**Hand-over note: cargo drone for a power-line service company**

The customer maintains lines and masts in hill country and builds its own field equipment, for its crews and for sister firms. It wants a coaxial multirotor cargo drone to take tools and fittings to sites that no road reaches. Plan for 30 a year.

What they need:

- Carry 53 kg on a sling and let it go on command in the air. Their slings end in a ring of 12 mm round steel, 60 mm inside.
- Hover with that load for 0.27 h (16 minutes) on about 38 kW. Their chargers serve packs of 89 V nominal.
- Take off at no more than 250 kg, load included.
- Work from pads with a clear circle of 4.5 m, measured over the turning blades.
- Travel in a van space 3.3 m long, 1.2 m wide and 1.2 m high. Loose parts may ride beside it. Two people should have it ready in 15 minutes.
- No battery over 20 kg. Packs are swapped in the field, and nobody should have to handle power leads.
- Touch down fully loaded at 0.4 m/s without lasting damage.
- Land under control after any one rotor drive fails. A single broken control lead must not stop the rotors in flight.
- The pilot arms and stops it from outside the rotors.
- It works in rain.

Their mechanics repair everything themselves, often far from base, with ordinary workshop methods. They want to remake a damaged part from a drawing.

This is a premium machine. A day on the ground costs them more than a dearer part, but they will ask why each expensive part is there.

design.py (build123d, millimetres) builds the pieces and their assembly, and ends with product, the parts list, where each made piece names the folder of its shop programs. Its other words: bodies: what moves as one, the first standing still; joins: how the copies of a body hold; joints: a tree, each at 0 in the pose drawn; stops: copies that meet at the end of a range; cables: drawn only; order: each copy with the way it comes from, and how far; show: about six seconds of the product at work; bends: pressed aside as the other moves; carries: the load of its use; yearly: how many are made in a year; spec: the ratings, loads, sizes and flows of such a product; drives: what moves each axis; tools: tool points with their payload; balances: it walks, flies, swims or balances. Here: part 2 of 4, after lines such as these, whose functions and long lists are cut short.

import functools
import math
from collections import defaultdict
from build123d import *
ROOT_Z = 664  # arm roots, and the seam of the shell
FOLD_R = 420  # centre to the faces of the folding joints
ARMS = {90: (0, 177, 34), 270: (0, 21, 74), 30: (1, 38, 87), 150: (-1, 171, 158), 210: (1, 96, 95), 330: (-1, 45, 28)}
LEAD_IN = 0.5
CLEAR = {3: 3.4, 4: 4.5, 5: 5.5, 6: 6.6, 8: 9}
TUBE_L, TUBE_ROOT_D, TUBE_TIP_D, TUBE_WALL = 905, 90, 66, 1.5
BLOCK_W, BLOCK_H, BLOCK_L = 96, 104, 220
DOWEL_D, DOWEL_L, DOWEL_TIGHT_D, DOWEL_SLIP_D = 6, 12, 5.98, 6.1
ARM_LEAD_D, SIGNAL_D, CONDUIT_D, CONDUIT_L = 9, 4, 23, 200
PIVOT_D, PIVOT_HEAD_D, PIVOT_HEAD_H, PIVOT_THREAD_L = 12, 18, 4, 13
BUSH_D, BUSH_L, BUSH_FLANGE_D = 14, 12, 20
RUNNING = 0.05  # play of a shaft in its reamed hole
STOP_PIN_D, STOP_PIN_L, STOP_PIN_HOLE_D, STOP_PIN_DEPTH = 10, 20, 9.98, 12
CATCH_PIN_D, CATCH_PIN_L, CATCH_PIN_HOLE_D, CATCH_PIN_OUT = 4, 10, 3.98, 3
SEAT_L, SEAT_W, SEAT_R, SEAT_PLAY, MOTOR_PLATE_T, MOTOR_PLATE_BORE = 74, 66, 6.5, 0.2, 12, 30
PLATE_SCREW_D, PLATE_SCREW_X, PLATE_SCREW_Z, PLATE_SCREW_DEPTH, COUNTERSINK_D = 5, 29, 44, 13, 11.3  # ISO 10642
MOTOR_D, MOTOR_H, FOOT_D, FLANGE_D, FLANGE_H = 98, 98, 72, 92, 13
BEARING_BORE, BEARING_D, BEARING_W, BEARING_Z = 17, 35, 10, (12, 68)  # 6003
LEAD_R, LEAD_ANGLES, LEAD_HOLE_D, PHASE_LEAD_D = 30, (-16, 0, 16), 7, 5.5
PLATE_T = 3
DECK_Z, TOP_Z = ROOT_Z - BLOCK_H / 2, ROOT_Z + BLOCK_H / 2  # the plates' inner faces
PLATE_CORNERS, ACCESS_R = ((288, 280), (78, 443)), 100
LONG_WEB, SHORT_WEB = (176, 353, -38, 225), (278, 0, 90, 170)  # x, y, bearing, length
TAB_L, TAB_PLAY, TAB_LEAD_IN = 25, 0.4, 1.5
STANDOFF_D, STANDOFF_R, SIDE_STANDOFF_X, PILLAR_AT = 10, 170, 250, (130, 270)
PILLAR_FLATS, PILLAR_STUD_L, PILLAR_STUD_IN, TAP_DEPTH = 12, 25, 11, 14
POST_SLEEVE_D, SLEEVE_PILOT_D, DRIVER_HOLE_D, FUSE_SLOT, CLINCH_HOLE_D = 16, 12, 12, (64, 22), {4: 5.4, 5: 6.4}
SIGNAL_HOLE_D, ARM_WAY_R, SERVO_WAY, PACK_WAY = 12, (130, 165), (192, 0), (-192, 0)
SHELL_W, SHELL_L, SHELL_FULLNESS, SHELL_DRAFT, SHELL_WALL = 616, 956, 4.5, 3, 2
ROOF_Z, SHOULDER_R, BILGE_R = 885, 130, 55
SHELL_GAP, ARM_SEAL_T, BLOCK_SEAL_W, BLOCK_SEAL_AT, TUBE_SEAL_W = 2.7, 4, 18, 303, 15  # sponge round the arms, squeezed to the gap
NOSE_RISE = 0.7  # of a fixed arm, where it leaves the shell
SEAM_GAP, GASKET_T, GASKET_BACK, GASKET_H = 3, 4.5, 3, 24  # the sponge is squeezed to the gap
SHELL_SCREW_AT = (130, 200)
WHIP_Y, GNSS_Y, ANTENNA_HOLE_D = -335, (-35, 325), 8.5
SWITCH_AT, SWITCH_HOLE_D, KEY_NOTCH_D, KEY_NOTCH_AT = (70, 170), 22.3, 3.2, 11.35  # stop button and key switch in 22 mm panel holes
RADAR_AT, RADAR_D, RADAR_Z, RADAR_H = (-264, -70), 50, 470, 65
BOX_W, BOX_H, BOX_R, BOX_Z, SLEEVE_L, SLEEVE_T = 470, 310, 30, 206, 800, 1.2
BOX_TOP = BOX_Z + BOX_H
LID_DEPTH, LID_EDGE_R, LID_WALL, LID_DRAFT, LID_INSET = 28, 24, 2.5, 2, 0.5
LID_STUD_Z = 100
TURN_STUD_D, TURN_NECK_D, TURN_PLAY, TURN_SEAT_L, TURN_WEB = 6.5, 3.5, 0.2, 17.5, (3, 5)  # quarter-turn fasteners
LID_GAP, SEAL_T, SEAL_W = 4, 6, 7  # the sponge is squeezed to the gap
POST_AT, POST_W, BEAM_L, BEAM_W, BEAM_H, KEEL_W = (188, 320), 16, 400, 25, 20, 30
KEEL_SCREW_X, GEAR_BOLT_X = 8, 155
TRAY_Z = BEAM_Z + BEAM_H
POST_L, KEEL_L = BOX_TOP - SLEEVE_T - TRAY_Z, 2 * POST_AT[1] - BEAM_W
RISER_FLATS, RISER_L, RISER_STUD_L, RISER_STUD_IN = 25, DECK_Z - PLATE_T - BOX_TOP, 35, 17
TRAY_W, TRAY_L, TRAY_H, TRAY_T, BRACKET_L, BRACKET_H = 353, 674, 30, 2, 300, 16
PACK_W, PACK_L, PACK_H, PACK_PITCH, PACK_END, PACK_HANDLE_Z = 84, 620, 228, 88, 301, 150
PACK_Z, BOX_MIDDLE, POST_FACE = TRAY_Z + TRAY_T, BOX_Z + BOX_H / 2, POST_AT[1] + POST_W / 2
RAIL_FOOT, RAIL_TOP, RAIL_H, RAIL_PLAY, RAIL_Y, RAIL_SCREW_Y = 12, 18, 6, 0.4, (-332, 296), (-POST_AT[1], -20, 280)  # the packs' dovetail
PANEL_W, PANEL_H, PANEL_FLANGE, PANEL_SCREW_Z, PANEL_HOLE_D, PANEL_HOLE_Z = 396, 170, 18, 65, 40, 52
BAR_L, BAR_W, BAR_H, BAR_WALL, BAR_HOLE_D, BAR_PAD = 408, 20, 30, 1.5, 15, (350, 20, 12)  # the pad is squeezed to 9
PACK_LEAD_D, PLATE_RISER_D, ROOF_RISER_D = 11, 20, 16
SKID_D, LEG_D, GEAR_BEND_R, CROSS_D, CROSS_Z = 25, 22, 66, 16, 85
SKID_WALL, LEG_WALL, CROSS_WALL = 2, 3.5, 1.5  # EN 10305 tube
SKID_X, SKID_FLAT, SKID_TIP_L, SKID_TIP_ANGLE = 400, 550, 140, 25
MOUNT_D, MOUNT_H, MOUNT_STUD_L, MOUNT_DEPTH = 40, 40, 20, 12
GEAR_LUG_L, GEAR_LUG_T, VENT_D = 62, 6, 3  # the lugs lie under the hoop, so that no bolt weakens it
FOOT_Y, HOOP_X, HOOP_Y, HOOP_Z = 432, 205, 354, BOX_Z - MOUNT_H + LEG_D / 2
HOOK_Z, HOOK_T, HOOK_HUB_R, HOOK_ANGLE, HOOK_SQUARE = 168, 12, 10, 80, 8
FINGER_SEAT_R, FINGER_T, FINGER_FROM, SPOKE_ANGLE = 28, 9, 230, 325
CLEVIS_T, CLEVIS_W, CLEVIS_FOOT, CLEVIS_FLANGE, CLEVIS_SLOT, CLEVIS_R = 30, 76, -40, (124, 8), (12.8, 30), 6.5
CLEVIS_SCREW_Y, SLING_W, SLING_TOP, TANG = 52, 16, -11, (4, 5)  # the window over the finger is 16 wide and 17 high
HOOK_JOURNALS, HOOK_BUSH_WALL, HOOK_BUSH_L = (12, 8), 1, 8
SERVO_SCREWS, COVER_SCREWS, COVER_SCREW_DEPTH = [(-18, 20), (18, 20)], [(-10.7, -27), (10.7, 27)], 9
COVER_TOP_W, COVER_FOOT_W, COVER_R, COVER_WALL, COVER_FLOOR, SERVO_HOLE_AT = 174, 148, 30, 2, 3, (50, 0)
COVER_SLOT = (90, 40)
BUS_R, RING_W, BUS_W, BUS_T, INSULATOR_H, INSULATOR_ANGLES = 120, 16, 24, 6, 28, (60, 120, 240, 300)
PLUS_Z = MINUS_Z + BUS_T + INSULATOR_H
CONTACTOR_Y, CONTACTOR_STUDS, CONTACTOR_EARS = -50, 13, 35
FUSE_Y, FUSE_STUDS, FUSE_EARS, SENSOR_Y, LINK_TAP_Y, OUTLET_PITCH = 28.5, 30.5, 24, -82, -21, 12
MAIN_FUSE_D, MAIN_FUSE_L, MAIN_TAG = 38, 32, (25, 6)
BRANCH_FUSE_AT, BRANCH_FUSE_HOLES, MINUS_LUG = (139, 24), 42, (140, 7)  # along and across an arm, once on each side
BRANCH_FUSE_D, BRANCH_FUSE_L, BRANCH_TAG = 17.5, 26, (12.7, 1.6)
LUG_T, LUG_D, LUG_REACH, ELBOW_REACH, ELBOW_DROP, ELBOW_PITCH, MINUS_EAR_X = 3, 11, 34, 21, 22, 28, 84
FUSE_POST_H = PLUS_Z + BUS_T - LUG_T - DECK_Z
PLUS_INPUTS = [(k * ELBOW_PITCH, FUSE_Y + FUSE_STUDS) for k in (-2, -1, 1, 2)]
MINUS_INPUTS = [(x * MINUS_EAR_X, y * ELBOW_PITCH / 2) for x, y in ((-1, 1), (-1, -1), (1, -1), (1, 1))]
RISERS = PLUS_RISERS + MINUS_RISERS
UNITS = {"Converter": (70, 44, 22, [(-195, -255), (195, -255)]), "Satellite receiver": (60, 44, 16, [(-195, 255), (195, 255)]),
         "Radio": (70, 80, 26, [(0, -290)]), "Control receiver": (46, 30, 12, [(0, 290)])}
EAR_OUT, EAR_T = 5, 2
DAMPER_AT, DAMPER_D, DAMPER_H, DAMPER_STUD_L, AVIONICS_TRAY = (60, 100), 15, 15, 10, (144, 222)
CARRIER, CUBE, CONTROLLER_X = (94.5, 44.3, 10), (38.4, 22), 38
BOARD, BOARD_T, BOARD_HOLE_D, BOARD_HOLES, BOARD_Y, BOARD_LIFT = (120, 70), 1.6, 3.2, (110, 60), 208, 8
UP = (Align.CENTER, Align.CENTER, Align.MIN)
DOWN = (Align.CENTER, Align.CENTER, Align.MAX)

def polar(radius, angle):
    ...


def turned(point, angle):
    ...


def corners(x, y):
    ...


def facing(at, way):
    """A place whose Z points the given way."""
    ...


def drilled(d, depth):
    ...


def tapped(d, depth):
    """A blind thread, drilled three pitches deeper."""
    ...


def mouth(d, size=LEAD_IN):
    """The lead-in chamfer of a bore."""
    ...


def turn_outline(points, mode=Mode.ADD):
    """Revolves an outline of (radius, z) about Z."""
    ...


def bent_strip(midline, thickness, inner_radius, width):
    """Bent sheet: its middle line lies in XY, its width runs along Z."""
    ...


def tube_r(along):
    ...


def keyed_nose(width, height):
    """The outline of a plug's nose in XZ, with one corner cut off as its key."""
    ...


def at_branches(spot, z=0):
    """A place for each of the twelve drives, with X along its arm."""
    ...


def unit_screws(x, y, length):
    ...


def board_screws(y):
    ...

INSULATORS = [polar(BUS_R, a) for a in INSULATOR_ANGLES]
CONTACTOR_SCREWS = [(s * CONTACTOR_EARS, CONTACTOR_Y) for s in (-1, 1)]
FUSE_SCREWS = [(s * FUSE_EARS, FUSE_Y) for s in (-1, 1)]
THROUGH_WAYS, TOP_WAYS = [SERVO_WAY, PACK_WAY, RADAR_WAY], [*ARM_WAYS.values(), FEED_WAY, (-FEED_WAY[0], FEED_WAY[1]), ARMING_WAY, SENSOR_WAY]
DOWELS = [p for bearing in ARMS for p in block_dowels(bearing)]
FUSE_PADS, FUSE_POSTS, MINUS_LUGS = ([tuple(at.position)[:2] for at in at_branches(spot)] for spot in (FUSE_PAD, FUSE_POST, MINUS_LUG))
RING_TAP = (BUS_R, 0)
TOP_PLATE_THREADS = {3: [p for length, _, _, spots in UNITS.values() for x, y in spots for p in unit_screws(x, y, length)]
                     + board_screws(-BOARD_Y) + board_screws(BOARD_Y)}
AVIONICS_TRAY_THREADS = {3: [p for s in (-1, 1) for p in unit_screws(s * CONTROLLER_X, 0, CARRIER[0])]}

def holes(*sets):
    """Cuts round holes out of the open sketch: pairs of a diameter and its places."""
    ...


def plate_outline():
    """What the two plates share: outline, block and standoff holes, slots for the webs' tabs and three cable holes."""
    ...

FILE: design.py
def make_bottom_plate():
    with BuildPart() as plate:
        with BuildSketch():
            add(plate_outline())
            holes((DOWEL_SLIP_D, DOWELS), (SLEEVE_PILOT_D, corners(*POST_AT)), (CLEAR[6], INSULATORS + FUSE_POSTS), (CLEAR[5], [RADAR_AT]),
                  (PLATE_RISER_D, RISERS), (CLINCH_HOLE_D[5], CONTACTOR_SCREWS + FUSE_SCREWS))
            with Locations((0, -240), (0, 240)):
                RectangleRounded(150, 100, 30, mode=Mode.SUBTRACT)
        extrude(amount=PLATE_T)
    return plate.part


def make_top_plate():
    """It has no dowel holes, and lifts off again; each branch fuse is changed through its slot."""
    with BuildPart() as plate:
        with BuildSketch():
            add(plate_outline())
            with BuildSketch(mode=Mode.SUBTRACT) as access:
                RegularPolygon(ACCESS_R, 6)
                fillet(access.vertices(), 15)
            holes((CLEAR[8], corners(*POST_AT)), (SIGNAL_HOLE_D, TOP_WAYS), (DRIVER_HOLE_D, [RING_TAP]), (CLINCH_HOLE_D[4], corners(*DAMPER_AT)),
                  *TOP_PLATE_THREADS.items())
            with Locations(*at_branches(BRANCH_FUSE_AT)):
                SlotOverall(*FUSE_SLOT, mode=Mode.SUBTRACT)
        extrude(amount=PLATE_T)
    return plate.part


def web(length):
    with BuildPart() as side:
        with BuildSketch() as outline:
            Rectangle(length, BLOCK_H)
            with GridLocations(length / 2, 1, 2, 1):
                Rectangle(TAB_L, BLOCK_H + 2 * PLATE_T - 0.4)
            chamfer([corner for corner in outline.vertices() if abs(corner.Y) > BLOCK_H / 2 + 1], TAB_LEAD_IN)
            with GridLocations(length / 2, 1, 2, 1):
                RectangleRounded(length / 2 - 30, BLOCK_H - 40, 20, mode=Mode.SUBTRACT)
        extrude(amount=PLATE_T / 2, both=True)
    return side.part


def make_long_web():
    return web(LONG_WEB[3])


def make_short_web():
    return web(SHORT_WEB[3])


def make_frame_standoff():
    with BuildPart() as standoff:
        Cylinder(STANDOFF_D / 2, BLOCK_H, align=UP)
        chamfer(standoff.edges().filter_by(GeomType.CIRCLE), LEAD_IN)
        with Locations(facing((0, 0, 0), (0, 0, -1)), facing((0, 0, BLOCK_H), (0, 0, 1))):
            tapped(5, TAP_DEPTH)
    return standoff.part


SLEEVE_PILOT_R, SLEEVE_PILOT_L = SLEEVE_PILOT_D / 2 - 0.15, PLATE_T - 0.5
SLEEVE_PILOT = [(SLEEVE_PILOT_R - LEAD_IN, -SLEEVE_PILOT_L), (SLEEVE_PILOT_R, LEAD_IN - SLEEVE_PILOT_L), (SLEEVE_PILOT_R, 0), (POST_SLEEVE_D / 2, 0)]


def make_post_sleeve():
    """Stands between the plates, so that a post hangs from both; its pilot places it in the bottom one."""
    with BuildPart() as sleeve:
        turn_outline([*SLEEVE_PILOT, (POST_SLEEVE_D / 2, BLOCK_H), (CLEAR[8] / 2, BLOCK_H), (CLEAR[8] / 2, -SLEEVE_PILOT_L)])
    return sleeve.part


def pillar(length, flats=PILLAR_FLATS, d=5, depth=TAP_DEPTH):
    """Hexagon bar with a thread in both ends."""
    with BuildPart() as post:
        with BuildSketch():
            RegularPolygon(flats / 2, 6, major_radius=False)
        extrude(amount=length)
        with Locations(facing((0, 0, 0), (0, 0, -1)), facing((0, 0, length), (0, 0, 1))):
            tapped(d, depth)
    return post.part


SHELL_PILLAR_L = ROOF_Z - SHELL_WALL - TOP_Z - PLATE_T
LID_PILLAR_L = SLEEVE_L / 2 + LID_GAP + LID_DEPTH - LID_WALL - TURN_SEAT_L - POST_FACE
RADAR_PILLAR_L = DECK_Z - PLATE_T - RADAR_Z - RADAR_H


def make_shell_pillar():
    return pillar(SHELL_PILLAR_L)


def make_lid_pillar():
    return pillar(LID_PILLAR_L)


def make_radar_pillar():
    return pillar(RADAR_PILLAR_L)


def make_avionics_tray():
    """It is also the drip shield over the switchgear."""
    with BuildPart() as tray:
        with BuildSketch():
            RectangleRounded(*AVIONICS_TRAY, 12)
            holes((CLEAR[4], corners(*DAMPER_AT)), *AVIONICS_TRAY_THREADS.items())
        extrude(amount=PLATE_T)
    return tray.part


# ---------------------------------------------------------------- shell

def shell_ring(z, inset, depth):
    """The shell's plan, a full oval that is smaller than the seam by inset, taken at a depth under the skin."""
    a, b, n, points = SHELL_W / 2 - inset, SHELL_L / 2 - inset, SHELL_FULLNESS, []
    for k in range(40):
        c, s = polar(1, 9 * k)
        r = (abs(c) ** n + abs(s) ** n) ** (-1 / n)
        normal = Vector(math.copysign(abs(c) ** (n - 1), c) / a, math.copysign(abs(s) ** (n - 1), s) / b).normalized()
        points.append(Vector(a * r * c, b * r * s, z) - normal * depth)
    return Face(Wire([Edge.make_spline(points, periodic=True, parameters=list(range(41)))]))


def shell_rows(height, radius, wall):
    """Rows of (rise, inset, depth) from the seam: a drafted side that rolls over into the flat. With a wall, those of the room inside."""
    first, last = math.radians(SHELL_DRAFT), math.radians(87)
    side = (height - radius * (math.sin(last) - math.sin(first))) / math.cos(first)
    rows = []
    for k in range(15):
        run = (side + radius * (last - first)) * k / 14
        angle = first + max(run - side, 0) / radius
        rise = min(run, side) * math.cos(first) + radius * (math.sin(angle) - math.sin(first))
        inset = min(run, side) * math.sin(first) + radius * (math.cos(first) - math.cos(angle))
        rows.append((rise - wall * math.sin(angle), inset, wall * math.cos(angle)))
    rows[-1] = (height - wall, *rows[-1][1:])
    return rows


SHELL_HALVES = {1: (ROOF_Z - ROOT_Z, SHOULDER_R), -1: (ROOT_Z - BOX_TOP, BILGE_R)}


def shell_body(way, wall=0):
    """The solid above (1) or below (-1) the seam; it runs one row past the seam, where the shell is trimmed."""
    rows = shell_rows(*SHELL_HALVES[way], wall)
    skirt = [2 * a - b for a, b in zip(*rows[:2])]
    with BuildPart(mode=Mode.PRIVATE) as body:
        loft([shell_ring(way * rise, inset, depth) for rise, inset, depth in (skirt, *rows)])
    return body.part


def cut_arm_openings(gap):
    for bearing, (side, _, _) in ARMS.items():
        with Locations(Rot(0, 0, bearing) * Pos(FOLD_R, 0, 0)):
            if side:
                Box(BLOCK_L + 60, BLOCK_W + 2 * gap, BLOCK_H + 2 * gap, mode=Mode.SUBTRACT)
            else:
                with Locations((0, 0, NOSE_RISE)):
                    Cylinder(TUBE_ROOT_D / 2 + gap, BLOCK_L, rotation=(0, 90, 0), mode=Mode.SUBTRACT)


STOP_AT, KEY_AT = ((s * SWITCH_AT[0], SWITCH_AT[1]) for s in (-1, 1))
ROOF_HOLES = [(CLEAR[5], corners(*PILLAR_AT)), (ANTENNA_HOLE_D, [(0, y) for y in (WHIP_Y, *GNSS_Y)]),
              (KEY_NOTCH_D, [(KEY_AT[0], KEY_AT[1] + KEY_NOTCH_AT)]), (SWITCH_HOLE_D, [STOP_AT, KEY_AT])]
# The belly is left unsealed: it drains and breathes along the box's roof and round the radar, 90 mm below the power parts
BELLY_HOLES = [(CLEAR[5], corners(*SHELL_SCREW_AT)), (SIGNAL_HOLE_D + 8, [SERVO_WAY, PACK_WAY]), (RISER_FLATS + 10, corners(*POST_AT)),
               (ROOF_RISER_D + 8, RISERS), (RADAR_D + 4, [RADAR_AT])]


def shell_half(way, hole_sets):
    with BuildPart() as shell:
        add(shell_body(way))
        add(shell_body(way, SHELL_WALL), mode=Mode.SUBTRACT)
        split(bisect_by=Plane.XY.offset(way * SEAM_GAP / 2), keep=Keep.TOP if way > 0 else Keep.BOTTOM)
        cut_arm_openings(SHELL_GAP)
        for d, spots in hole_sets:
            with Locations(*spots):
                Cylinder(d / 2, 2 * SHELL_HALVES[way][0] + 20, mode=Mode.SUBTRACT)
    return shell.part


def make_upper_shell():
    return shell_half(1, ROOF_HOLES)


def make_lower_shell():
    return shell_half(-1, BELLY_HOLES)


@functools.cache
def seam_gaskets():
    """A T-profile between the arms: its web lies between the two rims, its back is stuck inside the lower shell."""
    half = GASKET_H / 2
    with BuildPart(mode=Mode.PRIVATE) as tape:
        loft([shell_ring(z, abs(z) * math.tan(math.radians(SHELL_DRAFT)), SHELL_WALL) for z in (-half, 0, half)], ruled=True)
        extrude(shell_ring(-SEAM_GAP / 2, 0, 0.2), GASKET_T, dir=(0, 0, 1))
        loft([shell_ring(z, 0, SHELL_WALL + GASKET_BACK + 0.5) for z in (-half - 1, half + 1)], mode=Mode.SUBTRACT)
        cut_arm_openings(ARM_SEAL_T)
    return tape.solids()


def make_side_gasket():
    return Part([seam_gaskets().sort_by(Axis.X)[0]])


def make_corner_gasket_left():
    return Part([seam_gaskets().sort_by(Axis((0, 0, 0), (-1, -1, 0)))[-1]])


def make_corner_gasket_right():
    return Part([seam_gaskets().sort_by(Axis((0, 0, 0), (1, -1, 0)))[-1]])


def make_block_seal():
    """Sponge tape round a hinge block, along the slant at which the shell crosses it."""
    with BuildPart() as tape:
        with BuildSketch(Plane.YZ):
            Rectangle(BLOCK_W + 2 * ARM_SEAL_T, BLOCK_H + 2 * ARM_SEAL_T)
            Rectangle(BLOCK_W, BLOCK_H, mode=Mode.SUBTRACT)
        extrude(amount=-BLOCK_L)
        with Locations(Pos(-FOLD_R, 0, 0) * Rot(0, 0, -30) * Pos(BLOCK_SEAL_AT, 0, 0)):
            Box(BLOCK_SEAL_W, SHELL_L, 2 * BLOCK_H, mode=Mode.INTERSECT)
    return tape.part


def make_tube_seal():
    """Sponge tape round the root of a fixed arm's tube."""
    with BuildPart() as tape:
        turn_outline([(tube_r(at) + out, at) for at, out in ((0, 0), (0, ARM_SEAL_T), (TUBE_SEAL_W, ARM_SEAL_T), (TUBE_SEAL_W, 0))])
    return tape.part


# ---------------------------------------------------------------- box

CLEVIS_SCREWS = [(0, s * CLEVIS_SCREW_Y) for s in (-1, 1)]
FLOOR_HOLES = [(CLEAR[8], corners(*POST_AT) + corners(GEAR_BOLT_X, POST_AT[1]) + CLEVIS_SCREWS), (SIGNAL_HOLE_D, [SERVO_HOLE_AT])]
SLEEVE_ROOF_HOLES = [(CLEAR[8], corners(*POST_AT)), (CLINCH_HOLE_D[5], corners(*SHELL_SCREW_AT)), (ROOF_RISER_D, RISERS),
                     (SIGNAL_HOLE_D, [SERVO_WAY, PACK_WAY])]


def make_box_sleeve():
    """Floor and roof are clamped to the four posts, so that its walls brace them."""
    with BuildPart() as sleeve:
        with BuildSketch(Plane.XZ):
            with Locations((0, BOX_H / 2)):
                RectangleRounded(BOX_W, BOX_H, BOX_R)
                RectangleRounded(BOX_W - 2 * SLEEVE_T, BOX_H - 2 * SLEEVE_T, BOX_R - SLEEVE_T, mode=Mode.SUBTRACT)
        extrude(amount=SLEEVE_L / 2, both=True)
        for z, hole_sets in ((0, FLOOR_HOLES), (BOX_H, SLEEVE_ROOF_HOLES)):
            for d, spots in hole_sets:
                with Locations(*((x, y, z) for x, y in spots)):
                    Hole(d / 2, 5)
    return sleeve.part


def lid_body(wall, skirt=0):
    with BuildPart(mode=Mode.PRIVATE) as body:
        grow = skirt * math.tan(math.radians(LID_DRAFT)) - LID_INSET - wall
        with BuildSketch(Plane.XY.offset(-skirt)):
            RectangleRounded(BOX_W + 2 * grow, BOX_H + 2 * grow, BOX_R + grow)
        extrude(amount=LID_DEPTH - wall + skirt, taper=LID_DRAFT)
        fillet(body.faces().sort_by(Axis.Z)[-1].edges(), LID_EDGE_R - wall)
    return body.part


LID_STUDS, TURN_HOLE_D = corners(POST_AT[0], LID_STUD_Z), TURN_STUD_D + 0.5


def make_box_lid():
    with BuildPart() as lid:
        add(lid_body(0))
        add(lid_body(LID_WALL), mode=Mode.SUBTRACT)
        with Locations(*LID_STUDS):
            Hole(TURN_HOLE_D / 2)
    return lid.part


def make_lid_seal():
    """A sponge L-profile glued into the sleeve's mouth."""
    with BuildPart() as seal:
        for z, outer, inner, mode in ((SEAL_T, 0, -SEAL_W, Mode.ADD), (0, 1, -SLEEVE_T, Mode.SUBTRACT)):
            with BuildSketch(Plane.XY.offset(z)):
                RectangleRounded(BOX_W + 2 * outer, BOX_H + 2 * outer, BOX_R + outer)
                RectangleRounded(BOX_W + 2 * inner, BOX_H + 2 * inner, BOX_R + inner, mode=Mode.SUBTRACT)
            extrude(amount=-2 * SEAL_T, mode=mode)
    return seal.part


POST_THREADS_Z = [BOX_MIDDLE + s * z - TRAY_Z for z in (LID_STUD_Z, PANEL_SCREW_Z) for s in (-1, 1)]
POST_TAP_DEPTH, KEEL_TAP_DEPTH = 23, 18
PACK_X = [PACK_PITCH * (k - 1.5) for k in range(4)]


def make_load_post():
    with BuildPart() as post:
        Box(POST_W, POST_W, POST_L, align=UP)
        with Locations(facing((0, 0, 0), (0, 0, -1)), facing((0, 0, POST_L), (0, 0, 1))):
            tapped(8, POST_TAP_DEPTH)
        with Locations(*(facing((0, 0, z), (0, 1, 0)) for z in POST_THREADS_Z)):
            Hole(2.5)
    return post.part


def make_deck_riser():
    """Screwed down on a post with the box's roof between them; the centre frame stands on it."""
    return pillar(RISER_L, RISER_FLATS, 8, POST_TAP_DEPTH)


def make_floor_beam():
    with BuildPart() as beam:
        Box(BEAM_L, BEAM_W, BEAM_H, align=UP)
        for x, d in ((POST_AT[0], CLEAR[8]), (GEAR_BOLT_X, 8), *((x, 5) for x in PACK_X[2:])):
            with Locations((-x, 0), (x, 0)):
                Hole(d / 2)
        with Locations(*(facing((s * KEEL_SCREW_X, 0, BEAM_H / 2), (0, 1, 0)) for s in (-1, 1))):
            Hole(CLEAR[6] / 2)
    return beam.part


def make_keel():
    with BuildPart() as keel:
        Box(KEEL_W, KEEL_L, BEAM_H, align=UP)
        with Locations(*CLEVIS_SCREWS):
            Hole(4)
        with Locations(*(facing((x, s * KEEL_L / 2, BEAM_H / 2), (0, s, 0)) for x, s in corners(KEEL_SCREW_X, 1))):
            tapped(6, KEEL_TAP_DEPTH)
    return keel.part


TRAY_LINE = [(s * (TRAY_W - TRAY_T) / 2, z) for s, z in ((-1, TRAY_H), (-1, TRAY_T / 2), (1, TRAY_T / 2), (1, TRAY_H))]
RAIL_NUTS = [(x, y) for x in PACK_X for y in RAIL_SCREW_Y[1:]]


def tray_cutouts():
    with BuildSketch(mode=Mode.PRIVATE) as cutouts:
        with Locations((0, RAIL_SCREW_Y[1])), GridLocations(PACK_PITCH, 150, 4, 4):
            SlotOverall(120, 56, rotation=90)
        for d, spots in ((CLEAR[5], [(x, s * POST_AT[1]) for x in PACK_X for s in (-1, 1)]), (CLINCH_HOLE_D[5], RAIL_NUTS)):
            with Locations(*spots):
                Circle(d / 2)
    return cutouts.sketch


def make_battery_tray():
    with BuildPart() as tray:
        add(bent_strip(TRAY_LINE, TRAY_T, TRAY_T, TRAY_L), rotation=(90, 0, 0))
        extrude(tray_cutouts(), TRAY_T, mode=Mode.SUBTRACT)
    return tray.part


BRACKET_HEEL = PACK_END + TRAY_T / 2 - POST_AT[1]
BRACKET_LINE = [(TRAY_L / 2 - POST_AT[1], TRAY_T / 2), (BRACKET_HEEL, TRAY_T / 2), (BRACKET_HEEL, BRACKET_H)]


def make_end_bracket():
    """The packs are pushed home against it."""
    with BuildPart() as bracket:
        add(bent_strip(BRACKET_LINE, TRAY_T, TRAY_T, BRACKET_L), rotation=(90, 0, 0))
        with Locations(*((0, x) for x in PACK_X)):
            Hole(CLEAR[5] / 2)
    return bracket.part


RAIL_SINK_D, RAIL_SCREW_SUNK = 13.2, 1  # the heads lie well under the sliding pack


def dovetail(play=0):
    return [(s * (width / 2 + play), z) for s, width, z in ((-1, RAIL_FOOT, 0), (1, RAIL_FOOT, 0), (1, RAIL_TOP, RAIL_H + play), (-1, RAIL_TOP, RAIL_H + play))]


def make_pack_rail():
    """Guides a pack onto its plug, and holds it down."""
    with BuildPart() as rail:
        with BuildSketch(Plane.XZ.offset(-RAIL_Y[1])):
            Polygon(*dovetail(), align=None)
        extrude(amount=RAIL_Y[1] - RAIL_Y[0])
        with Locations(*((0, y, RAIL_H) for y in RAIL_SCREW_Y)):
            CounterSinkHole(CLEAR[5] / 2, RAIL_SINK_D / 2, counter_sink_angle=90)
    return rail.part


PACK_PLUG, PACK_NOSE, PACK_NOSE_L, PACK_POLES, PACK_PLUG_SCREWS, PACK_PLUG_DEPTH = (50, POST_FACE - PACK_END, 50), (40, 24), 17, 24, (-17, 17), 10
PANEL_LINE = [(s * (PANEL_H - TRAY_T) / 2, z) for s, z in ((-1, PANEL_FLANGE), (-1, TRAY_T / 2), (1, TRAY_T / 2), (1, PANEL_FLANGE))]
PANEL_SCREWS, PLUG_SCREWS = corners(PANEL_SCREW_Z, POST_AT[0]), [(0, x + step) for x in PACK_X for step in PACK_PLUG_SCREWS]
PANEL_HOLES = [(CLEAR[5], PANEL_SCREWS), (CLEAR[4], PLUG_SCREWS), (PANEL_HOLE_D, [(s * PANEL_HOLE_Z, x) for x in PACK_X for s in (-1, 1)])]


def make_plug_panel():
    """Carries the four battery plugs, and braces the rear posts sideways; its width lies along Y."""
    with BuildPart() as panel:
        add(bent_strip(PANEL_LINE, TRAY_T, TRAY_T, PANEL_W), rotation=(90, 0, 0))
        for d, spots in PANEL_HOLES:
            with Locations(*spots):
                Hole(d / 2)
    return panel.part


BAR_STUDS = [(s * POST_AT[0], 0) for s in (-1, 1)]


def make_pack_bar():
    """Lies across the front posts, over the seats of its two quarter-turn studs, and presses the packs home."""
    with BuildPart() as bar:
        with BuildSketch(Plane.YZ), Locations((0, BAR_W / 2)):
            RectangleRounded(BAR_H, BAR_W, 2 * BAR_WALL)
            RectangleRounded(BAR_H - 2 * BAR_WALL, BAR_W - 2 * BAR_WALL, BAR_WALL, mode=Mode.SUBTRACT)
        extrude(amount=BAR_L / 2, both=True)
        with Locations(*BAR_STUDS):
            Hole(TURN_HOLE_D / 2)
            Hole(BAR_HOLE_D / 2, BAR_W / 2)
    return bar.part


def make_pack_pad():
    """Sponge that takes up the packs' lengths, 2 mm each way."""
    with BuildPart() as pad:
        Box(*BAR_PAD, align=DOWN)
    return pad.part


def make_battery_pack():
    """Its rear face, with the socket and the flared mouth of the groove, lies on y = 0."""
    with BuildPart() as pack:
        Box(PACK_W, PACK_L, PACK_H, align=(Align.CENTER, Align.MAX, Align.MIN))
        fillet(pack.edges().filter_by(Axis.Y), 5)
        with Locations((0, -PACK_L, PACK_HANDLE_Z)):
            Box(20, 34, 90, align=(Align.CENTER, Align.MAX, Align.CENTER))
            Box(20, 24, 70, align=(Align.CENTER, Align.MAX, Align.CENTER), mode=Mode.SUBTRACT)
        for run, play in ((0, 4), (30, RAIL_PLAY), (PACK_L, RAIL_PLAY)):
            with BuildSketch(Plane.XZ.offset(run)):
                Polygon(*dovetail(play), align=None)
        loft(ruled=True, mode=Mode.SUBTRACT)
        extrude(Pos(0, 0, BOX_MIDDLE - PACK_Z) * Rot(0, 0, 180) * keyed_nose(*PACK_NOSE), PACK_NOSE_L + 1, dir=(0, -1, 0), mode=Mode.SUBTRACT)
    return pack.part


def make_battery_plug():
    """Its nose points along +Y. The leads' contacts pass the grommets bare, and click into it from above; they float by 1 mm."""
    with BuildPart() as plug:
        Box(*PACK_PLUG, align=(Align.CENTER, Align.MAX, Align.CENTER))
        fillet(plug.edges().filter_by(Axis.Y), 4)
        extrude(keyed_nose(*PACK_NOSE), PACK_NOSE_L, dir=(0, 1, 0))
        chamfer(plug.faces().sort_by(Axis.Y)[-1].edges(), 2)
        with Locations(*(facing((x, -PACK_PLUG[1], 0), (0, -1, 0)) for x in PACK_PLUG_SCREWS)):
            drilled(4, PACK_PLUG_DEPTH)
    return plug.part


# ---------------------------------------------------------------- skid frame

SKID_Z = SKID_D / 2
SKID_TIP = polar(SKID_TIP_L, SKID_TIP_ANGLE)
SKID_LINE = [(0, -SKID_FLAT - SKID_TIP[0], SKID_TIP[1]), (0, -SKID_FLAT, 0), (0, SKID_FLAT, 0), (0, SKID_FLAT + SKID_TIP[0], SKID_TIP[1])]
LEG_TOP, LEG_FOOT = Vector(HOOP_X, HOOP_Y, HOOP_Z), Vector(SKID_X, FOOT_Y, SKID_Z)
HOOP_LINE = [(s * p.X, p.Y, p.Z) for s, p in ((-1, LEG_FOOT), (-1, LEG_TOP), (1, LEG_TOP), (1, LEG_FOOT))]
CROSS_END = LEG_FOOT + (LEG_TOP - LEG_FOOT) * ((CROSS_Z - SKID_Z) / (HOOP_Z - SKID_Z))
LEG_SPLAY = (LEG_FOOT - LEG_TOP).get_angle(Vector(1, 0, 0))
HOOP_LEAN = math.degrees(math.atan2(FOOT_Y - HOOP_Y, HOOP_Z - SKID_Z))


def bent_tube(points, d, wall):
    with BuildPart() as tube:
        with BuildLine() as path:
            FilletPolyline(*points, radius=GEAR_BEND_R)
        with BuildSketch(Plane(points[0], z_dir=Vector(points[1]) - Vector(points[0]))):
            Circle(d / 2)
            Circle(d / 2 - wall, mode=Mode.SUBTRACT)
        sweep(path=path.wire())
    return tube.part


def make_skid():
    return bent_tube(SKID_LINE, SKID_D, SKID_WALL)


def make_leg_hoop():
    with BuildPart() as hoop:
        add(bent_tube(HOOP_LINE, LEG_D, LEG_WALL))
        with Locations(*(facing((s * SKID_X, FOOT_Y, SKID_Z), (0, 1, 0)) for s in (-1, 1))):
            Cylinder(SKID_D / 2, 4 * SKID_D, mode=Mode.SUBTRACT)
        with Locations((0, HOOP_Y, HOOP_Z)):
            drilled(VENT_D, LEG_D)
    return hoop.part


def make_cross_tube():
    """Lies along X, coped at both ends to legs that splay toward -Z."""
    with BuildPart() as tube:
        with BuildSketch(Plane.YZ):
            Circle(CROSS_D / 2)
            Circle(CROSS_D / 2 - CROSS_WALL, mode=Mode.SUBTRACT)
        extrude(amount=CROSS_END.X, both=True)
        with Locations(*(Location((s * CROSS_END.X, 0, 0), (0, -s * (90 - LEG_SPLAY), 0)) for s in (-1, 1))):
            Cylinder(LEG_D / 2, 4 * LEG_D, mode=Mode.SUBTRACT)
        drilled(VENT_D, CROSS_D)
    return tube.part


def make_gear_lug():
    with BuildPart() as lug:
        with Locations((0, -MOUNT_D / 2)):
            Box(MOUNT_D, GEAR_LUG_L, GEAR_LUG_T, align=(Align.CENTER, Align.MIN, Align.MAX))
        Hole(CLEAR[8] / 2)
    return lug.part


def make_gear_mount():
    with BuildPart() as mount:
        Cylinder(MOUNT_D / 2, MOUNT_H, align=DOWN)
        Cylinder(4, MOUNT_STUD_L, align=UP)
        with Locations(facing((0, 0, -MOUNT_H), (0, 0, -1))):
            drilled(8, MOUNT_DEPTH)
    return mount.part


def make_skid_plug():
    with BuildPart() as plug:
        Cylinder(SKID_D / 2, 4, align=UP)
        fillet(plug.edges().sort_by(Axis.Z)[-1], 1.6)
        Cylinder(SKID_D / 2 - SKID_WALL - 1.2, 13, align=DOWN)
        with Locations(*((0, 0, -2.8 * k) for k in range(1, 5))):
            Cylinder(SKID_D / 2 - SKID_WALL + 0.02, 0.9, align=UP)  # barbed ribs, drawn as they lie in the tube
        drilled(SKID_D - 2 * SKID_WALL - 5.6, 13)
    return plug.part


# ---------------------------------------------------------------- cargo hook; these pieces have Z along the pivot and Y up

CLEVIS_TOP = BOX_Z - HOOK_Z
HOOK_SEATS = [d + 2 * HOOK_BUSH_WALL for d in HOOK_JOURNALS]


def make_hook_clevis():
    with BuildPart() as clevis:
        with BuildSketch() as outline:
            with Locations((0, CLEVIS_TOP)):
                Rectangle(CLEVIS_W, CLEVIS_TOP - CLEVIS_FOOT, align=(Align.CENTER, Align.MAX))
                Rectangle(*CLEVIS_FLANGE, align=(Align.CENTER, Align.MAX))
            fillet([v for v in outline.vertices() if abs(v.X) < CLEVIS_W / 2 + 1], CLEVIS_R)
            with Locations((0, CLEVIS_FOOT)):
                RectangleRounded(SLING_W, 2 * (SLING_TOP - CLEVIS_FOOT), CLEVIS_R, mode=Mode.SUBTRACT)
        extrude(amount=CLEVIS_T / 2, both=True)
        with Locations((0, CLEVIS_SLOT[1], 0)):
            Box(CLEVIS_FLANGE[0], CLEVIS_W, CLEVIS_SLOT[0], align=(Align.CENTER, Align.MAX, Align.CENTER), mode=Mode.SUBTRACT)
        for s, d in zip((1, -1), HOOK_SEATS):
            with Locations(facing((0, 0, s * CLEVIS_T / 2), (0, 0, s))):
                drilled(d, CLEVIS_T / 2)
                mouth(d)
        with Locations((0, 0, CLEVIS_T / 2)), Locations(*SERVO_SCREWS):
            drilled(4, CLEVIS_T / 2)
        with Locations(*(facing((y, CLEVIS_TOP, 0), (0, 1, 0)) for _, y in CLEVIS_SCREWS)):
            drilled(CLEAR[8], 2 * CLEVIS_FLANGE[1])
        with Locations(*(facing((y, CLEVIS_FOOT, x), (0, -1, 0)) for x, y in COVER_SCREWS)):
            tapped(4, COVER_SCREW_DEPTH)
    return clevis.part


def make_cargo_hook():
    """The finger is concentric with the pivot, so that the load does not turn it."""
    middle = FINGER_SEAT_R + FINGER_T / 2
    with BuildPart() as hook:
        with BuildSketch():
            with BuildLine(mode=Mode.PRIVATE) as finger:
                CenterArc((0, 0), middle, FINGER_FROM, SPOKE_ANGLE - FINGER_FROM)
            SlotArc(finger.edge(), FINGER_T)
            Circle(HOOK_HUB_R)
            Polygon(*(turned(p, SPOKE_ANGLE) for p in ((0, -7), (middle, -7), (middle, FINGER_T / 2), (0, 8))), align=None)
            Rectangle(HOOK_SQUARE + RUNNING, HOOK_SQUARE + RUNNING, mode=Mode.SUBTRACT)
        extrude(amount=HOOK_T / 2, both=True)
    return hook.part


def make_large_hook_bush():
    return plain_ring(HOOK_JOURNALS[0], HOOK_SEATS[0], HOOK_BUSH_L)


def make_small_hook_bush():
    return plain_ring(HOOK_JOURNALS[1], HOOK_SEATS[1], HOOK_BUSH_L)


HOOK_SHAFT_END = CLEVIS_T / 2 - 0.3
HOOK_SHAFT_OUTLINE = [(0, -CLEVIS_T / 2), ((HOOK_JOURNALS[1] - RUNNING) / 2 - LEAD_IN, -CLEVIS_T / 2), ((HOOK_JOURNALS[1] - RUNNING) / 2, LEAD_IN - CLEVIS_T / 2),
                      ((HOOK_JOURNALS[1] - RUNNING) / 2, -HOOK_T / 2), ((HOOK_JOURNALS[0] - RUNNING) / 2, -HOOK_T / 2),
                      ((HOOK_JOURNALS[0] - RUNNING) / 2, HOOK_SHAFT_END), (0, HOOK_SHAFT_END)]


def make_hook_shaft():
    with BuildPart() as shaft:
        turn_outline(HOOK_SHAFT_OUTLINE)
        with BuildSketch():
            Circle(HOOK_JOURNALS[0])
            Rectangle(HOOK_SQUARE, HOOK_SQUARE, mode=Mode.SUBTRACT)
        extrude(amount=HOOK_T / 2, both=True, mode=Mode.SUBTRACT)
        with Locations((0, 0, HOOK_SHAFT_END)):
            Box(2 * HOOK_JOURNALS[0], TANG[0] + 2 * RUNNING, TANG[1], align=DOWN, mode=Mode.SUBTRACT)
    return shaft.part


SERVO_L, SERVO_W, SERVO_DEPTH, SERVO_EAR_T = 65, 30, 48, 3


def make_hook_servo():
    with BuildPart() as case:
        with Locations(((SERVO_L - SERVO_W) / 2, 0)):
            Box(SERVO_L, SERVO_W, SERVO_DEPTH, align=UP)
        fillet(case.edges().filter_by(Axis.Z), 3)
        with BuildSketch():
            with Locations((0, SERVO_SCREWS[0][1])):
                RectangleRounded(46, 14, 4)
            holes((CLEAR[4], SERVO_SCREWS))
        extrude(amount=SERVO_EAR_T)
        Cylinder(5.03, 12, align=UP, mode=Mode.SUBTRACT)
    return case.part


def make_servo_output():
    with BuildPart() as output:
        Cylinder(5, 11.9, align=UP)
        Box(9, TANG[0], TANG[1], align=DOWN)
    return output.part


COVER_H = CLEVIS_TOP - CLEVIS_FOOT + COVER_FLOOR

def make_hook_cover():
    """Stands on its floor."""
    def ring(z, inset):
        width = COVER_FOOT_W + (COVER_TOP_W - COVER_FOOT_W) * z / COVER_H - 2 * inset
        return Pos(0, 0, z) * RectangleRounded(width, width, COVER_R - inset, mode=Mode.PRIVATE)

    outside, inside = ((0, 11), (5, 6), (11, 2), (20, 0), (COVER_H, 0)), ((COVER_FLOOR, 11.5), (6, 8), (12, 4), (20, COVER_WALL), (COVER_H, COVER_WALL))
    with BuildSketch():
        rings = [[ring(*row) for row in rows] for rows in (outside, inside)]
    with BuildPart() as cover:
        loft(rings[0], ruled=True)
        loft(rings[1], ruled=True, mode=Mode.SUBTRACT)
        with BuildSketch():
            RectangleRounded(*COVER_SLOT, 12)
            with Locations(*COVER_SCREWS):
                Circle(CLEAR[4] / 2)
        extrude(amount=COVER_FLOOR + 1, mode=Mode.SUBTRACT)
    return cover.part


# ---------------------------------------------------------------- power distribution and boards

FEED_POINTS = [(s * MINUS_EAR_X, 0) for s in (-1, 1)]
MINUS_BAR_THREADS = {6: MINUS_LUGS + MINUS_INPUTS, 4: FEED_POINTS}
PLUS_BAR_THREADS = {6: FUSE_PADS, 4: [(0, SENSOR_Y), RING_TAP]}
INPUT_BAR_THREADS = {6: [(x, 0) for x, _ in PLUS_INPUTS]}
LINK_SPAN = FUSE_Y - FUSE_STUDS - CONTACTOR_Y - CONTACTOR_STUDS
LINK_Y = CONTACTOR_Y + CONTACTOR_STUDS + LINK_SPAN / 2
LINK_THREADS = {4: [(0, LINK_TAP_Y - LINK_Y)]}


def bus_ring(pads):
    """A ring with a pad at each insulator, and further pads."""
    Circle(BUS_R + RING_W / 2)
    Circle(BUS_R - RING_W / 2, mode=Mode.SUBTRACT)
    with Locations(*INSULATORS, *pads):
        Circle(BUS_W / 2 - 2)


def make_minus_busbar():
    with BuildPart() as bar:
        with BuildSketch():
            bus_ring([])
            with Locations(*(Rot(0, 0, bearing) * Pos(BUS_R, 0) for bearing in ARMS)):
                RectangleRounded(MINUS_LUG[0] - BUS_R + RING_W / 2, 2 * MINUS_LUG[1] + RING_W, 4, align=(Align.MIN, Align.CENTER))
            with Locations(*(Rot(0, 0, angle) * Pos(BUS_R, 0) for angle in (0, 180))):
                RectangleRounded(BUS_R - MINUS_EAR_X + 10, ELBOW_PITCH + RING_W, 2, align=(Align.MAX, Align.CENTER))
            holes((CLEAR[6], INSULATORS), *MINUS_BAR_THREADS.items())
        extrude(amount=BUS_T)
    return bar.part


def make_plus_busbar():
    stud = CONTACTOR_Y - CONTACTOR_STUDS
    with BuildPart() as bar:
        with BuildSketch():
            bus_ring(FUSE_PADS)
            with Locations((0, stud + 11)):
                Rectangle(BUS_W, BUS_R + stud + 11, align=(Align.CENTER, Align.MAX))
            holes((CLEAR[6], INSULATORS), (CLEAR[8], [(0, stud)]), *PLUS_BAR_THREADS.items())
        extrude(amount=BUS_T)
    return bar.part


def make_fuse_link():
    with BuildPart() as bar:
        with BuildSketch():
            RectangleRounded(BUS_W, LINK_SPAN + 22, 4)
            holes((CLEAR[8], [(0, -LINK_SPAN / 2), (0, LINK_SPAN / 2)]), *LINK_THREADS.items())
        extrude(amount=BUS_T)
    return bar.part


def make_input_busbar():
    with BuildPart() as bar:
        with BuildSketch():
            RectangleRounded(4 * ELBOW_PITCH + BUS_W, BUS_W, 4)
            holes((CLEAR[8], [(0, 0)]), *INPUT_BAR_THREADS.items())
        extrude(amount=BUS_T)
    return bar.part


def bare_board():
    with BuildPart() as board:
        with BuildSketch():
            Rectangle(*BOARD)
            holes((BOARD_HOLE_D, board_screws(0)))
        extrude(amount=BOARD_T)
    return board.part


def make_hub_board():
    return bare_board()


def make_arming_board():
    return bare_board()



INSULATOR_STUD_L, INSULATOR_DEPTH = 14, 11


def studded_spacer(flats, height, thread, stud, depth):
    """A hexagon with a stud below and a thread above."""
    with BuildPart() as spacer:
        with BuildSketch():
            RegularPolygon(flats / 2, 6, major_radius=False)
        extrude(amount=height)
        Cylinder(thread / 2, stud, align=DOWN)
        with Locations((0, 0, height)):
            drilled(thread, depth)
    return spacer.part


def make_bus_insulator():
    return studded_spacer(17, INSULATOR_H, 6, INSULATOR_STUD_L, INSULATOR_DEPTH)


def make_fuse_post():
    return studded_spacer(17, FUSE_POST_H, 6, INSULATOR_STUD_L, INSULATOR_DEPTH)


def make_turn_seat():
    """Holds a quarter-turn stud under its slotted web; the spring and the detent are not drawn"""
    bore = TURN_STUD_D + TURN_PLAY
    with BuildPart() as seat:
        add(studded_spacer(PILLAR_FLATS, TURN_SEAT_L, 5, 10, TURN_WEB[0]))
        with Locations((0, 0, TURN_SEAT_L)):
            drilled(bore, TURN_WEB[0])
            Box(bore, TURN_NECK_D + TURN_PLAY, TURN_WEB[1], align=DOWN, mode=Mode.SUBTRACT)
        with Locations((0, 0, TURN_SEAT_L - TURN_WEB[1])):
            drilled(bore, 4)
    return seat.part


def make_turn_stud():
    """Drawn locked. The ring that keeps it in its lid or bar is not drawn"""
    r, shoulder, toe = TURN_STUD_D / 2, LEAD_IN - LID_WALL - TURN_WEB[0], -LID_WALL - TURN_WEB[1]
    with BuildPart() as stud:
        turn_outline([(0, 2.5), (4, 2.5), (7, 1), (7, 0), (r, 0), (r, shoulder), (TURN_NECK_D / 2, shoulder), (TURN_NECK_D / 2, toe), (r, toe), (r, toe - 2),
                      (r - 1, toe - 3), (0, toe - 3)])
        with Locations(*((s * (TURN_NECK_D / 2 + 1), 0, toe) for s in (-1, 1))):
            Box(2, TURN_STUD_D, 3, align=DOWN, mode=Mode.SUBTRACT)
        with Locations((0, 0, 1)):
            Box(14, 1.6, 2, align=UP, mode=Mode.SUBTRACT)
    return stud.part


def make_board_standoff():
    return studded_spacer(5.5, BOARD_LIFT, 3, 6, 6)


def make_damper():
    with BuildPart() as damper:
        Cylinder(DAMPER_D / 2, DAMPER_H, align=UP)
        with Locations((0, 0, -DAMPER_STUD_L), (0, 0, DAMPER_H)):
            Cylinder(2, DAMPER_STUD_L, align=UP)
    return damper.part


def make_arm_lug():
    with BuildPart() as lug:
        with Locations((3, 0)):
            Box(19, 13, LUG_T, align=UP)
        Hole(CLEAR[6] / 2)
        with Locations(facing((LUG_REACH, 0, LUG_D / 2), (1, 0, 0))):
            Cylinder(LUG_D / 2, LUG_REACH - 10, align=DOWN)
    return lug.part


def make_branch_fuse():
    with BuildPart() as fuse:
        with BuildSketch():
            SlotCenterToCenter(BRANCH_FUSE_HOLES, BRANCH_TAG[0])
            holes((CLEAR[6], [(s * BRANCH_FUSE_HOLES / 2, 0) for s in (-1, 1)]))
        extrude(amount=BRANCH_TAG[1])
        with Locations((0, 0, BRANCH_FUSE_D / 2 + BRANCH_TAG[1] / 2)):
            Cylinder(BRANCH_FUSE_D / 2, BRANCH_FUSE_L, rotation=(0, 90, 0))
    return fuse.part


def make_battery_lug():
    with BuildPart() as lug:
        with BuildSketch():
            SlotCenterPoint((ELBOW_REACH / 2, 0), (0, 0), RING_W)
            Circle(CLEAR[6] / 2, mode=Mode.SUBTRACT)
        extrude(amount=LUG_T)
        with Locations((ELBOW_REACH, 0)):
            Cylinder(6.5, ELBOW_DROP, align=DOWN)
    return lug.part


TERMINAL_T, TERMINAL_REACH, TERMINAL_TUBE_D = 1.6, 14, 4.2


def make_feed_terminal():
    with BuildPart() as lug:
        Cylinder(4, TERMINAL_T, align=UP)
        Box(8, 4, TERMINAL_T, align=(Align.MIN, Align.CENTER, Align.MIN))
        Hole(2.15)
        with Locations(facing((TERMINAL_REACH, 0, TERMINAL_TUBE_D / 2), (1, 0, 0))):
            Cylinder(TERMINAL_TUBE_D / 2, 7, align=DOWN)
    return lug.part


SWITCHGEAR_H, SWITCHGEAR_EAR_T, SWITCHGEAR_STUD_L = PLUS_Z - DECK_Z, 5, 24


def switchgear_fittings(ears, studs):
    with BuildSketch(mode=Mode.PRIVATE) as foot:
        SlotCenterToCenter(2 * ears, 13)
        holes((CLEAR[5], [(-ears, 0), (ears, 0)]))
    extrude(foot.sketch, SWITCHGEAR_EAR_T)
    with Locations((0, -studs, SWITCHGEAR_H), (0, studs, SWITCHGEAR_H)):
        Cylinder(9, 5, align=DOWN)
        Cylinder(4, SWITCHGEAR_STUD_L, align=UP)


def make_contactor():
    with BuildPart() as contactor:
        Cylinder(29, SWITCHGEAR_H - 4, align=UP)
        switchgear_fittings(CONTACTOR_EARS, CONTACTOR_STUDS)
    return contactor.part


def make_fuse_holder():
    with BuildPart() as holder:
        Box(30, 2 * FUSE_STUDS + 24, SWITCHGEAR_H - 4, align=UP)
        with Locations((0, 0, SWITCHGEAR_H)):
            Box(30, MAIN_FUSE_L + 4, MAIN_FUSE_D / 2, align=DOWN, mode=Mode.SUBTRACT)
        switchgear_fittings(FUSE_EARS, FUSE_STUDS)
    return holder.part


def make_main_fuse():
    with BuildPart() as fuse:
        with BuildSketch():
            RectangleRounded(MAIN_TAG[0], 2 * FUSE_STUDS + 20, 4)
            holes((8.5, [(0, -FUSE_STUDS), (0, FUSE_STUDS)]))
        extrude(amount=MAIN_TAG[1])
        with Locations((0, 0, MAIN_TAG[1] / 2)):
            Cylinder(MAIN_FUSE_D / 2, MAIN_FUSE_L, rotation=(90, 0, 0))
    return fuse.part


SENSOR_H = 10


def make_current_sensor():
    with BuildPart() as sensor:
        with Locations((0, 0, SENSOR_H)):
            Box(BUS_W + 10, 18, SENSOR_H + BUS_T, align=DOWN)
        Box(BUS_W + 0.4, 18, BUS_T, align=DOWN, mode=Mode.SUBTRACT)
        Hole(CLEAR[4] / 2)
    return sensor.part


def make_fused_tap():
    """Screwed to a busbar; each thin lead that leaves it has a fuse of its own."""
    with BuildPart() as block:
        Box(4 * OUTLET_PITCH - 6, 14, SENSOR_H, align=UP)
        Hole(CLEAR[4] / 2)
    return block.part


def cased_unit(length, width, height):
    """An avionics box that lies along Y, with two ears and a keyed socket in each side."""
    with BuildPart() as unit:
        Box(width, length, height, align=UP)
        fillet(unit.edges().filter_by(Axis.Z), 4)
        with BuildSketch():
            RectangleRounded(12, length + 2 * EAR_OUT + 9, 4)
            holes((CLEAR[3], unit_screws(0, 0, length)))
        extrude(amount=EAR_T)
        with Locations((-width / 2, 0, height / 2), (width / 2, 0, height / 2)):
            Box(6, length - 14, 7, mode=Mode.SUBTRACT)
    return unit.part


def make_converter():
    return cased_unit(*UNITS["Converter"][:3])


def make_satellite_receiver():
    return cased_unit(*UNITS["Satellite receiver"][:3])


def make_control_receiver():
    """Its two aerials stand clear of the plate, under the plastic roof."""
    length, width, height, _ = UNITS["Control receiver"]
    with BuildPart() as receiver:
        add(cased_unit(length, width, height))
        with Locations(*(Location((s * width / 4, 0, height - 3), (0, s * 35, 0)) for s in (-1, 1))):
            Cylinder(3, 110, align=UP)
    return receiver.part


def make_radio():
    length, width, height, _ = UNITS["Radio"]
    with BuildPart() as radio:
        add(cased_unit(length, width, height))
        with Locations((0, 0, height)):
            drilled(40, 8)  # its fan
            Cylinder(8, 8, align=DOWN)
            with PolarLocations(14, 7):
                Box(13, 1.2, 8, align=DOWN)
    return radio.part


def make_flight_controller():
    with BuildPart() as controller:
        add(cased_unit(*CARRIER))
        with Locations((0, 0, CARRIER[2])):
            Box(CUBE[0], CUBE[0], CUBE[1], align=UP)
    return controller.part


ANTENNA_STUD_L, SWITCH_THREAD_L, STOP_DEPTH, KEY_DEPTH = 12, 13, 47, 45


def make_whip_antenna():
    with BuildPart() as whip:
        turn_outline([(0, -ANTENNA_STUD_L), (4, -ANTENNA_STUD_L), (4, 0), (8, 0), (8, 6), (4, 10), (4, 52), (7, 56), (7, 94), (4, 98), (0, 98)])
    return whip.part


def make_satellite_antenna():
    with BuildPart() as mast:
        turn_outline([(0, -ANTENNA_STUD_L), (4, -ANTENNA_STUD_L), (4, 0), (11, 0), (11, 5), (4, 9), (4, 80), (16, 84), (16, 92), (10, 97), (0, 97)])
    return mast.part


def make_stop_button():
    with BuildPart() as button:
        turn_outline([(0, -SWITCH_THREAD_L), (11, -SWITCH_THREAD_L), (11, 0), (14.75, 0), (14.75, 11), (9, 11), (9, 20), (15, 20), (15, 34), (10, 39), (0, 39)])
    return button.part


def make_arming_switch():
    with BuildPart() as switch:
        turn_outline([(0, -SWITCH_THREAD_L), (11, -SWITCH_THREAD_L), (11, 0), (15, 0), (15, 9), (9.5, 9), (9.5, 10.5), (0, 10.5)])
        with Locations((0, KEY_NOTCH_AT)):
            Cylinder(1.5, 1.6, align=DOWN)
        Box(2, 8, 24, align=UP)
        with BuildSketch(Plane.YZ):
            with Locations((0, 32)):
                RectangleRounded(24, 20, 7)
        extrude(amount=1, both=True)
    return switch.part


def contact_block(length, depth):
    """Clips on a switch's barrel, behind the nut."""
    with BuildPart() as block:
        with Locations((0, 0, -SWITCH_THREAD_L)):
            Box(30, 30, 6, align=DOWN)
            Box(20, length, depth - SWITCH_THREAD_L, align=DOWN)
    return block.part


def make_stop_contacts():
    return contact_block(38, STOP_DEPTH)


def make_key_contacts():
    return contact_block(40, KEY_DEPTH)


def make_radar_altimeter():
    with BuildPart() as radar:
        Cylinder(RADAR_D / 2, RADAR_H, align=UP)
        fillet(radar.edges().sort_by(Axis.Z)[0], 10)
        with Locations((0, 0, RADAR_H)):
            drilled(5, TAP_DEPTH)
    return radar.part


def blind_grommet(hole, bore, flange, cable_d):
    """The box's sheet lies under z = 0. The skin is pierced, and grips the cable."""
    with BuildPart() as ring:
        with Locations((0, 0, 0), (0, 0, -SLEEVE_T - 2)):
            Cylinder(flange / 2, 2, align=UP)
        fillet(ring.edges().filter_by(GeomType.CIRCLE), 0.8)
        Cylinder(hole / 2, SLEEVE_T, align=DOWN)
        with Locations((0, 0, 1.2)):
            drilled(bore, SLEEVE_T + 4)
        Hole(cable_d / 2)
    return ring.part


def make_roof_grommet():
    return blind_grommet(ROOF_RISER_D, 12, 21, PACK_LEAD_D)


def make_box_grommet():
    return blind_grommet(SIGNAL_HOLE_D, 8, 16, SIGNAL_D)


def snap_bushing(hole, head, fingers):
    """Guards cables from the edge of a hole; it is pushed in from above, and the plate lies under z = 0."""
    shank, bore, barb, depth = hole / 2 - 0.05, hole / 2 - 1.2, hole / 2 + 0.35, 9
    with BuildPart() as bushing:
        turn_outline([(bore + 0.5, 1.5), (head / 2, 1.5), (head / 2, 0), (shank, 0), (shank, -PLATE_T), (barb, -PLATE_T - 0.2), (barb, -PLATE_T - 0.8),
                      (shank - 0.4, -depth), (bore, -depth), (bore, 1)])
        with Locations((0, 0, -0.4)), PolarLocations(hole / 2, fingers):
            Box(4, 1.5, depth, align=DOWN, mode=Mode.SUBTRACT)
    return bushing.part


def make_power_bushing():
    return snap_bushing(PLATE_RISER_D, 24, 6)


def make_signal_bushing():
    return snap_bushing(SIGNAL_HOLE_D, 15.5, 4)


def make_lead_sleeve():
    return plain_ring(PHASE_LEAD_D + 0.2, LEAD_HOLE_D + 0.2, MOTOR_PLATE_T + FLANGE_H)


# ---------------------------------------------------------------- standard parts

HEADS = {"ISO4762": {4: (7, 4, 3), 5: (8.5, 5, 4), 6: (10, 6, 5), 8: (13, 8, 6)},  # diameter, height, key
         "ISO7380": {3: (5.7, 1.65, 2), 4: (7.6, 2.2, 2.5), 5: (9.5, 2.75, 3), 6: (10.5, 3.3, 4), 8: (14, 4.4, 5)},
         "ISO10642": {4: (8.96, 2.48, 2.5), 5: (11.2, 3.1, 3)}}
NUTS = {"ISO10511 M4": (4, 7, 3.2, 5), "ISO7040 M6": (6, 10, 5.2, 7), "ISO7040 M8": (8, 13, 6.8, 9.2), "ISO10511 M16x1.5": (16, 24, 14.8, 19.6),
        "ISO4035 M8": (8, 13, 4, 4)}  # thread, across flats, height of the hexagon and over all
SCREWS = {"Motor screw": "ISO4762 M6x14", "Propeller screw": "ISO7380 M5x30", "Motor plate screw": f"ISO10642 M{PLATE_SCREW_D}x16",
          "Controller screw": "ISO4762 M4x55", "Root screw": "ISO7380 M5x8", "Ferrule screw": "ISO7380 M5x10", "Lock screw": "ISO7380 M5x12",
          "Catch screw": "ISO7380 M3x10", "Block screw": "ISO7380 M6x16", "Standoff screw": "ISO7380 M5x12", "Post screw": "ISO4762 M8x130",
          "Post bolt": "ISO7380 M8x40", "Gear bolt": "ISO4762 M8x16", "Keel screw": "ISO4762 M6x40", "Tray screw": "ISO7380 M5x16",
          "Cover screw": "ISO7380 M5x12", "Belly screw": "ISO7380 M5x8", "Clevis screw": "ISO4762 M8x25", "Hook screw": "ISO7380 M4x10",
          "Terminal screw": "ISO7380 M6x10", "Switchgear screw": "ISO4762 M5x12", "Busbar screw": "ISO4762 M4x16", "Feed screw": "ISO7380 M4x8",
          "Avionics screw": "ISO7380 M3x6", "Rail screw": "ISO10642 M5x16", "Panel screw": "ISO7380 M5x12", "Plug screw": "ISO7380 M4x10"}
NUT_NAMES = {"Shaft nut": "ISO10511 M16x1.5", "Lock nut": "ISO7040 M8", "Insulator nut": "ISO7040 M6", "Damper nut": "ISO10511 M4",
             "Antenna nut": "ISO4035 M8"}


def screw_size(name):
    standard, size = SCREWS[name].split(" M")
    return (standard, *map(int, size.split("x")))


def make_screw(name):
    standard, d, length = screw_size(name)
    head, high, key = HEADS[standard][d]
    r, top = head / 2, 0 if standard == "ISO10642" else high
    outline = {"ISO4762": [(d / 2, 0), (r, 0), (r, 0.9 * high), (0.9 * r, high)],
               "ISO7380": [(d / 2, 0), (r, 0), (r, 0.2 * high), (0.8 * r, 0.65 * high), (0.5 * r, high)],
               "ISO10642": [(d / 2, -high), (r, 0)]}[standard]
    with BuildPart() as screw:
        turn_outline([(0, -length), (0.4 * d, -length), (d / 2, 0.1 * d - length), *outline, (0, top)])
        with BuildSketch(Plane.XY.offset(top)):
            RegularPolygon(key / 2, 6, major_radius=False)
        extrude(amount=-0.6 * high, mode=Mode.SUBTRACT)
    return screw.part


def make_nut(name):
    d, flats, hexagon, high = NUTS[NUT_NAMES[name]]
    with BuildPart() as nut:
        with BuildSketch():
            RegularPolygon(flats / 2, 6, major_radius=False)
        extrude(amount=hexagon)
        Cylinder(0.45 * flats, high, align=UP)
        Hole(d / 2)
    return nut.part


def plain_ring(bore, d, high):
    with BuildPart() as ring:
        Cylinder(d / 2, high, align=UP)
        Hole(bore / 2)
    return ring.part


def make_bearing_inner():
    return plain_ring(BEARING_BORE, 22.8, BEARING_W)


def make_bearing_outer():
    return plain_ring(22.9, BEARING_D, BEARING_W)


LARGE_WASHER_T, SEALING_WASHER_T = 1, 2


def make_washer():
    return plain_ring(8.4, 16, 1.6)


def make_large_washer():
    return plain_ring(5.3, 15, LARGE_WASHER_T)


def make_sealing_washer():
    return plain_ring(5.3, 16, SEALING_WASHER_T)


def make_switch_nut():
    return plain_ring(22, 29, 6)


def make_pivot_bush():
    with BuildPart() as bush:
        turn_outline([(PIVOT_D / 2, 1), (PIVOT_D / 2, 1 - BUSH_L), (BUSH_D / 2 - 0.2, 1 - BUSH_L), (BUSH_D / 2, 1.6 - BUSH_L), (BUSH_D / 2, 0),
                      (BUSH_FLANGE_D / 2, 0), (BUSH_FLANGE_D / 2, 1)])
    return bush.part


def dowel_pin(d, length):
    with BuildPart() as pin:
        Cylinder(d / 2, length, align=UP)
        chamfer(pin.edges().filter_by(GeomType.CIRCLE), d / 10)
    return pin.part


def make_stop_pin():
    return dowel_pin(STOP_PIN_D, STOP_PIN_L)


def make_catch_pin():
    return dowel_pin(CATCH_PIN_D, CATCH_PIN_L)


def make_block_dowel():
    return dowel_pin(DOWEL_D, DOWEL_L)


def set_screw(d, length):
    with BuildPart() as stud:
        turn_outline([(0, -length), (d / 2 - 0.6, -length), (d / 2, 0.6 - length), (d / 2, 0), (0, 0)])
        with BuildSketch():
            RegularPolygon(d / 4, 6, major_radius=False)
        extrude(amount=-0.6 * d, mode=Mode.SUBTRACT)
    return stud.part


def make_pillar_stud():
    return set_screw(5, PILLAR_STUD_L)


def make_riser_stud():
    return set_screw(8, RISER_STUD_L)
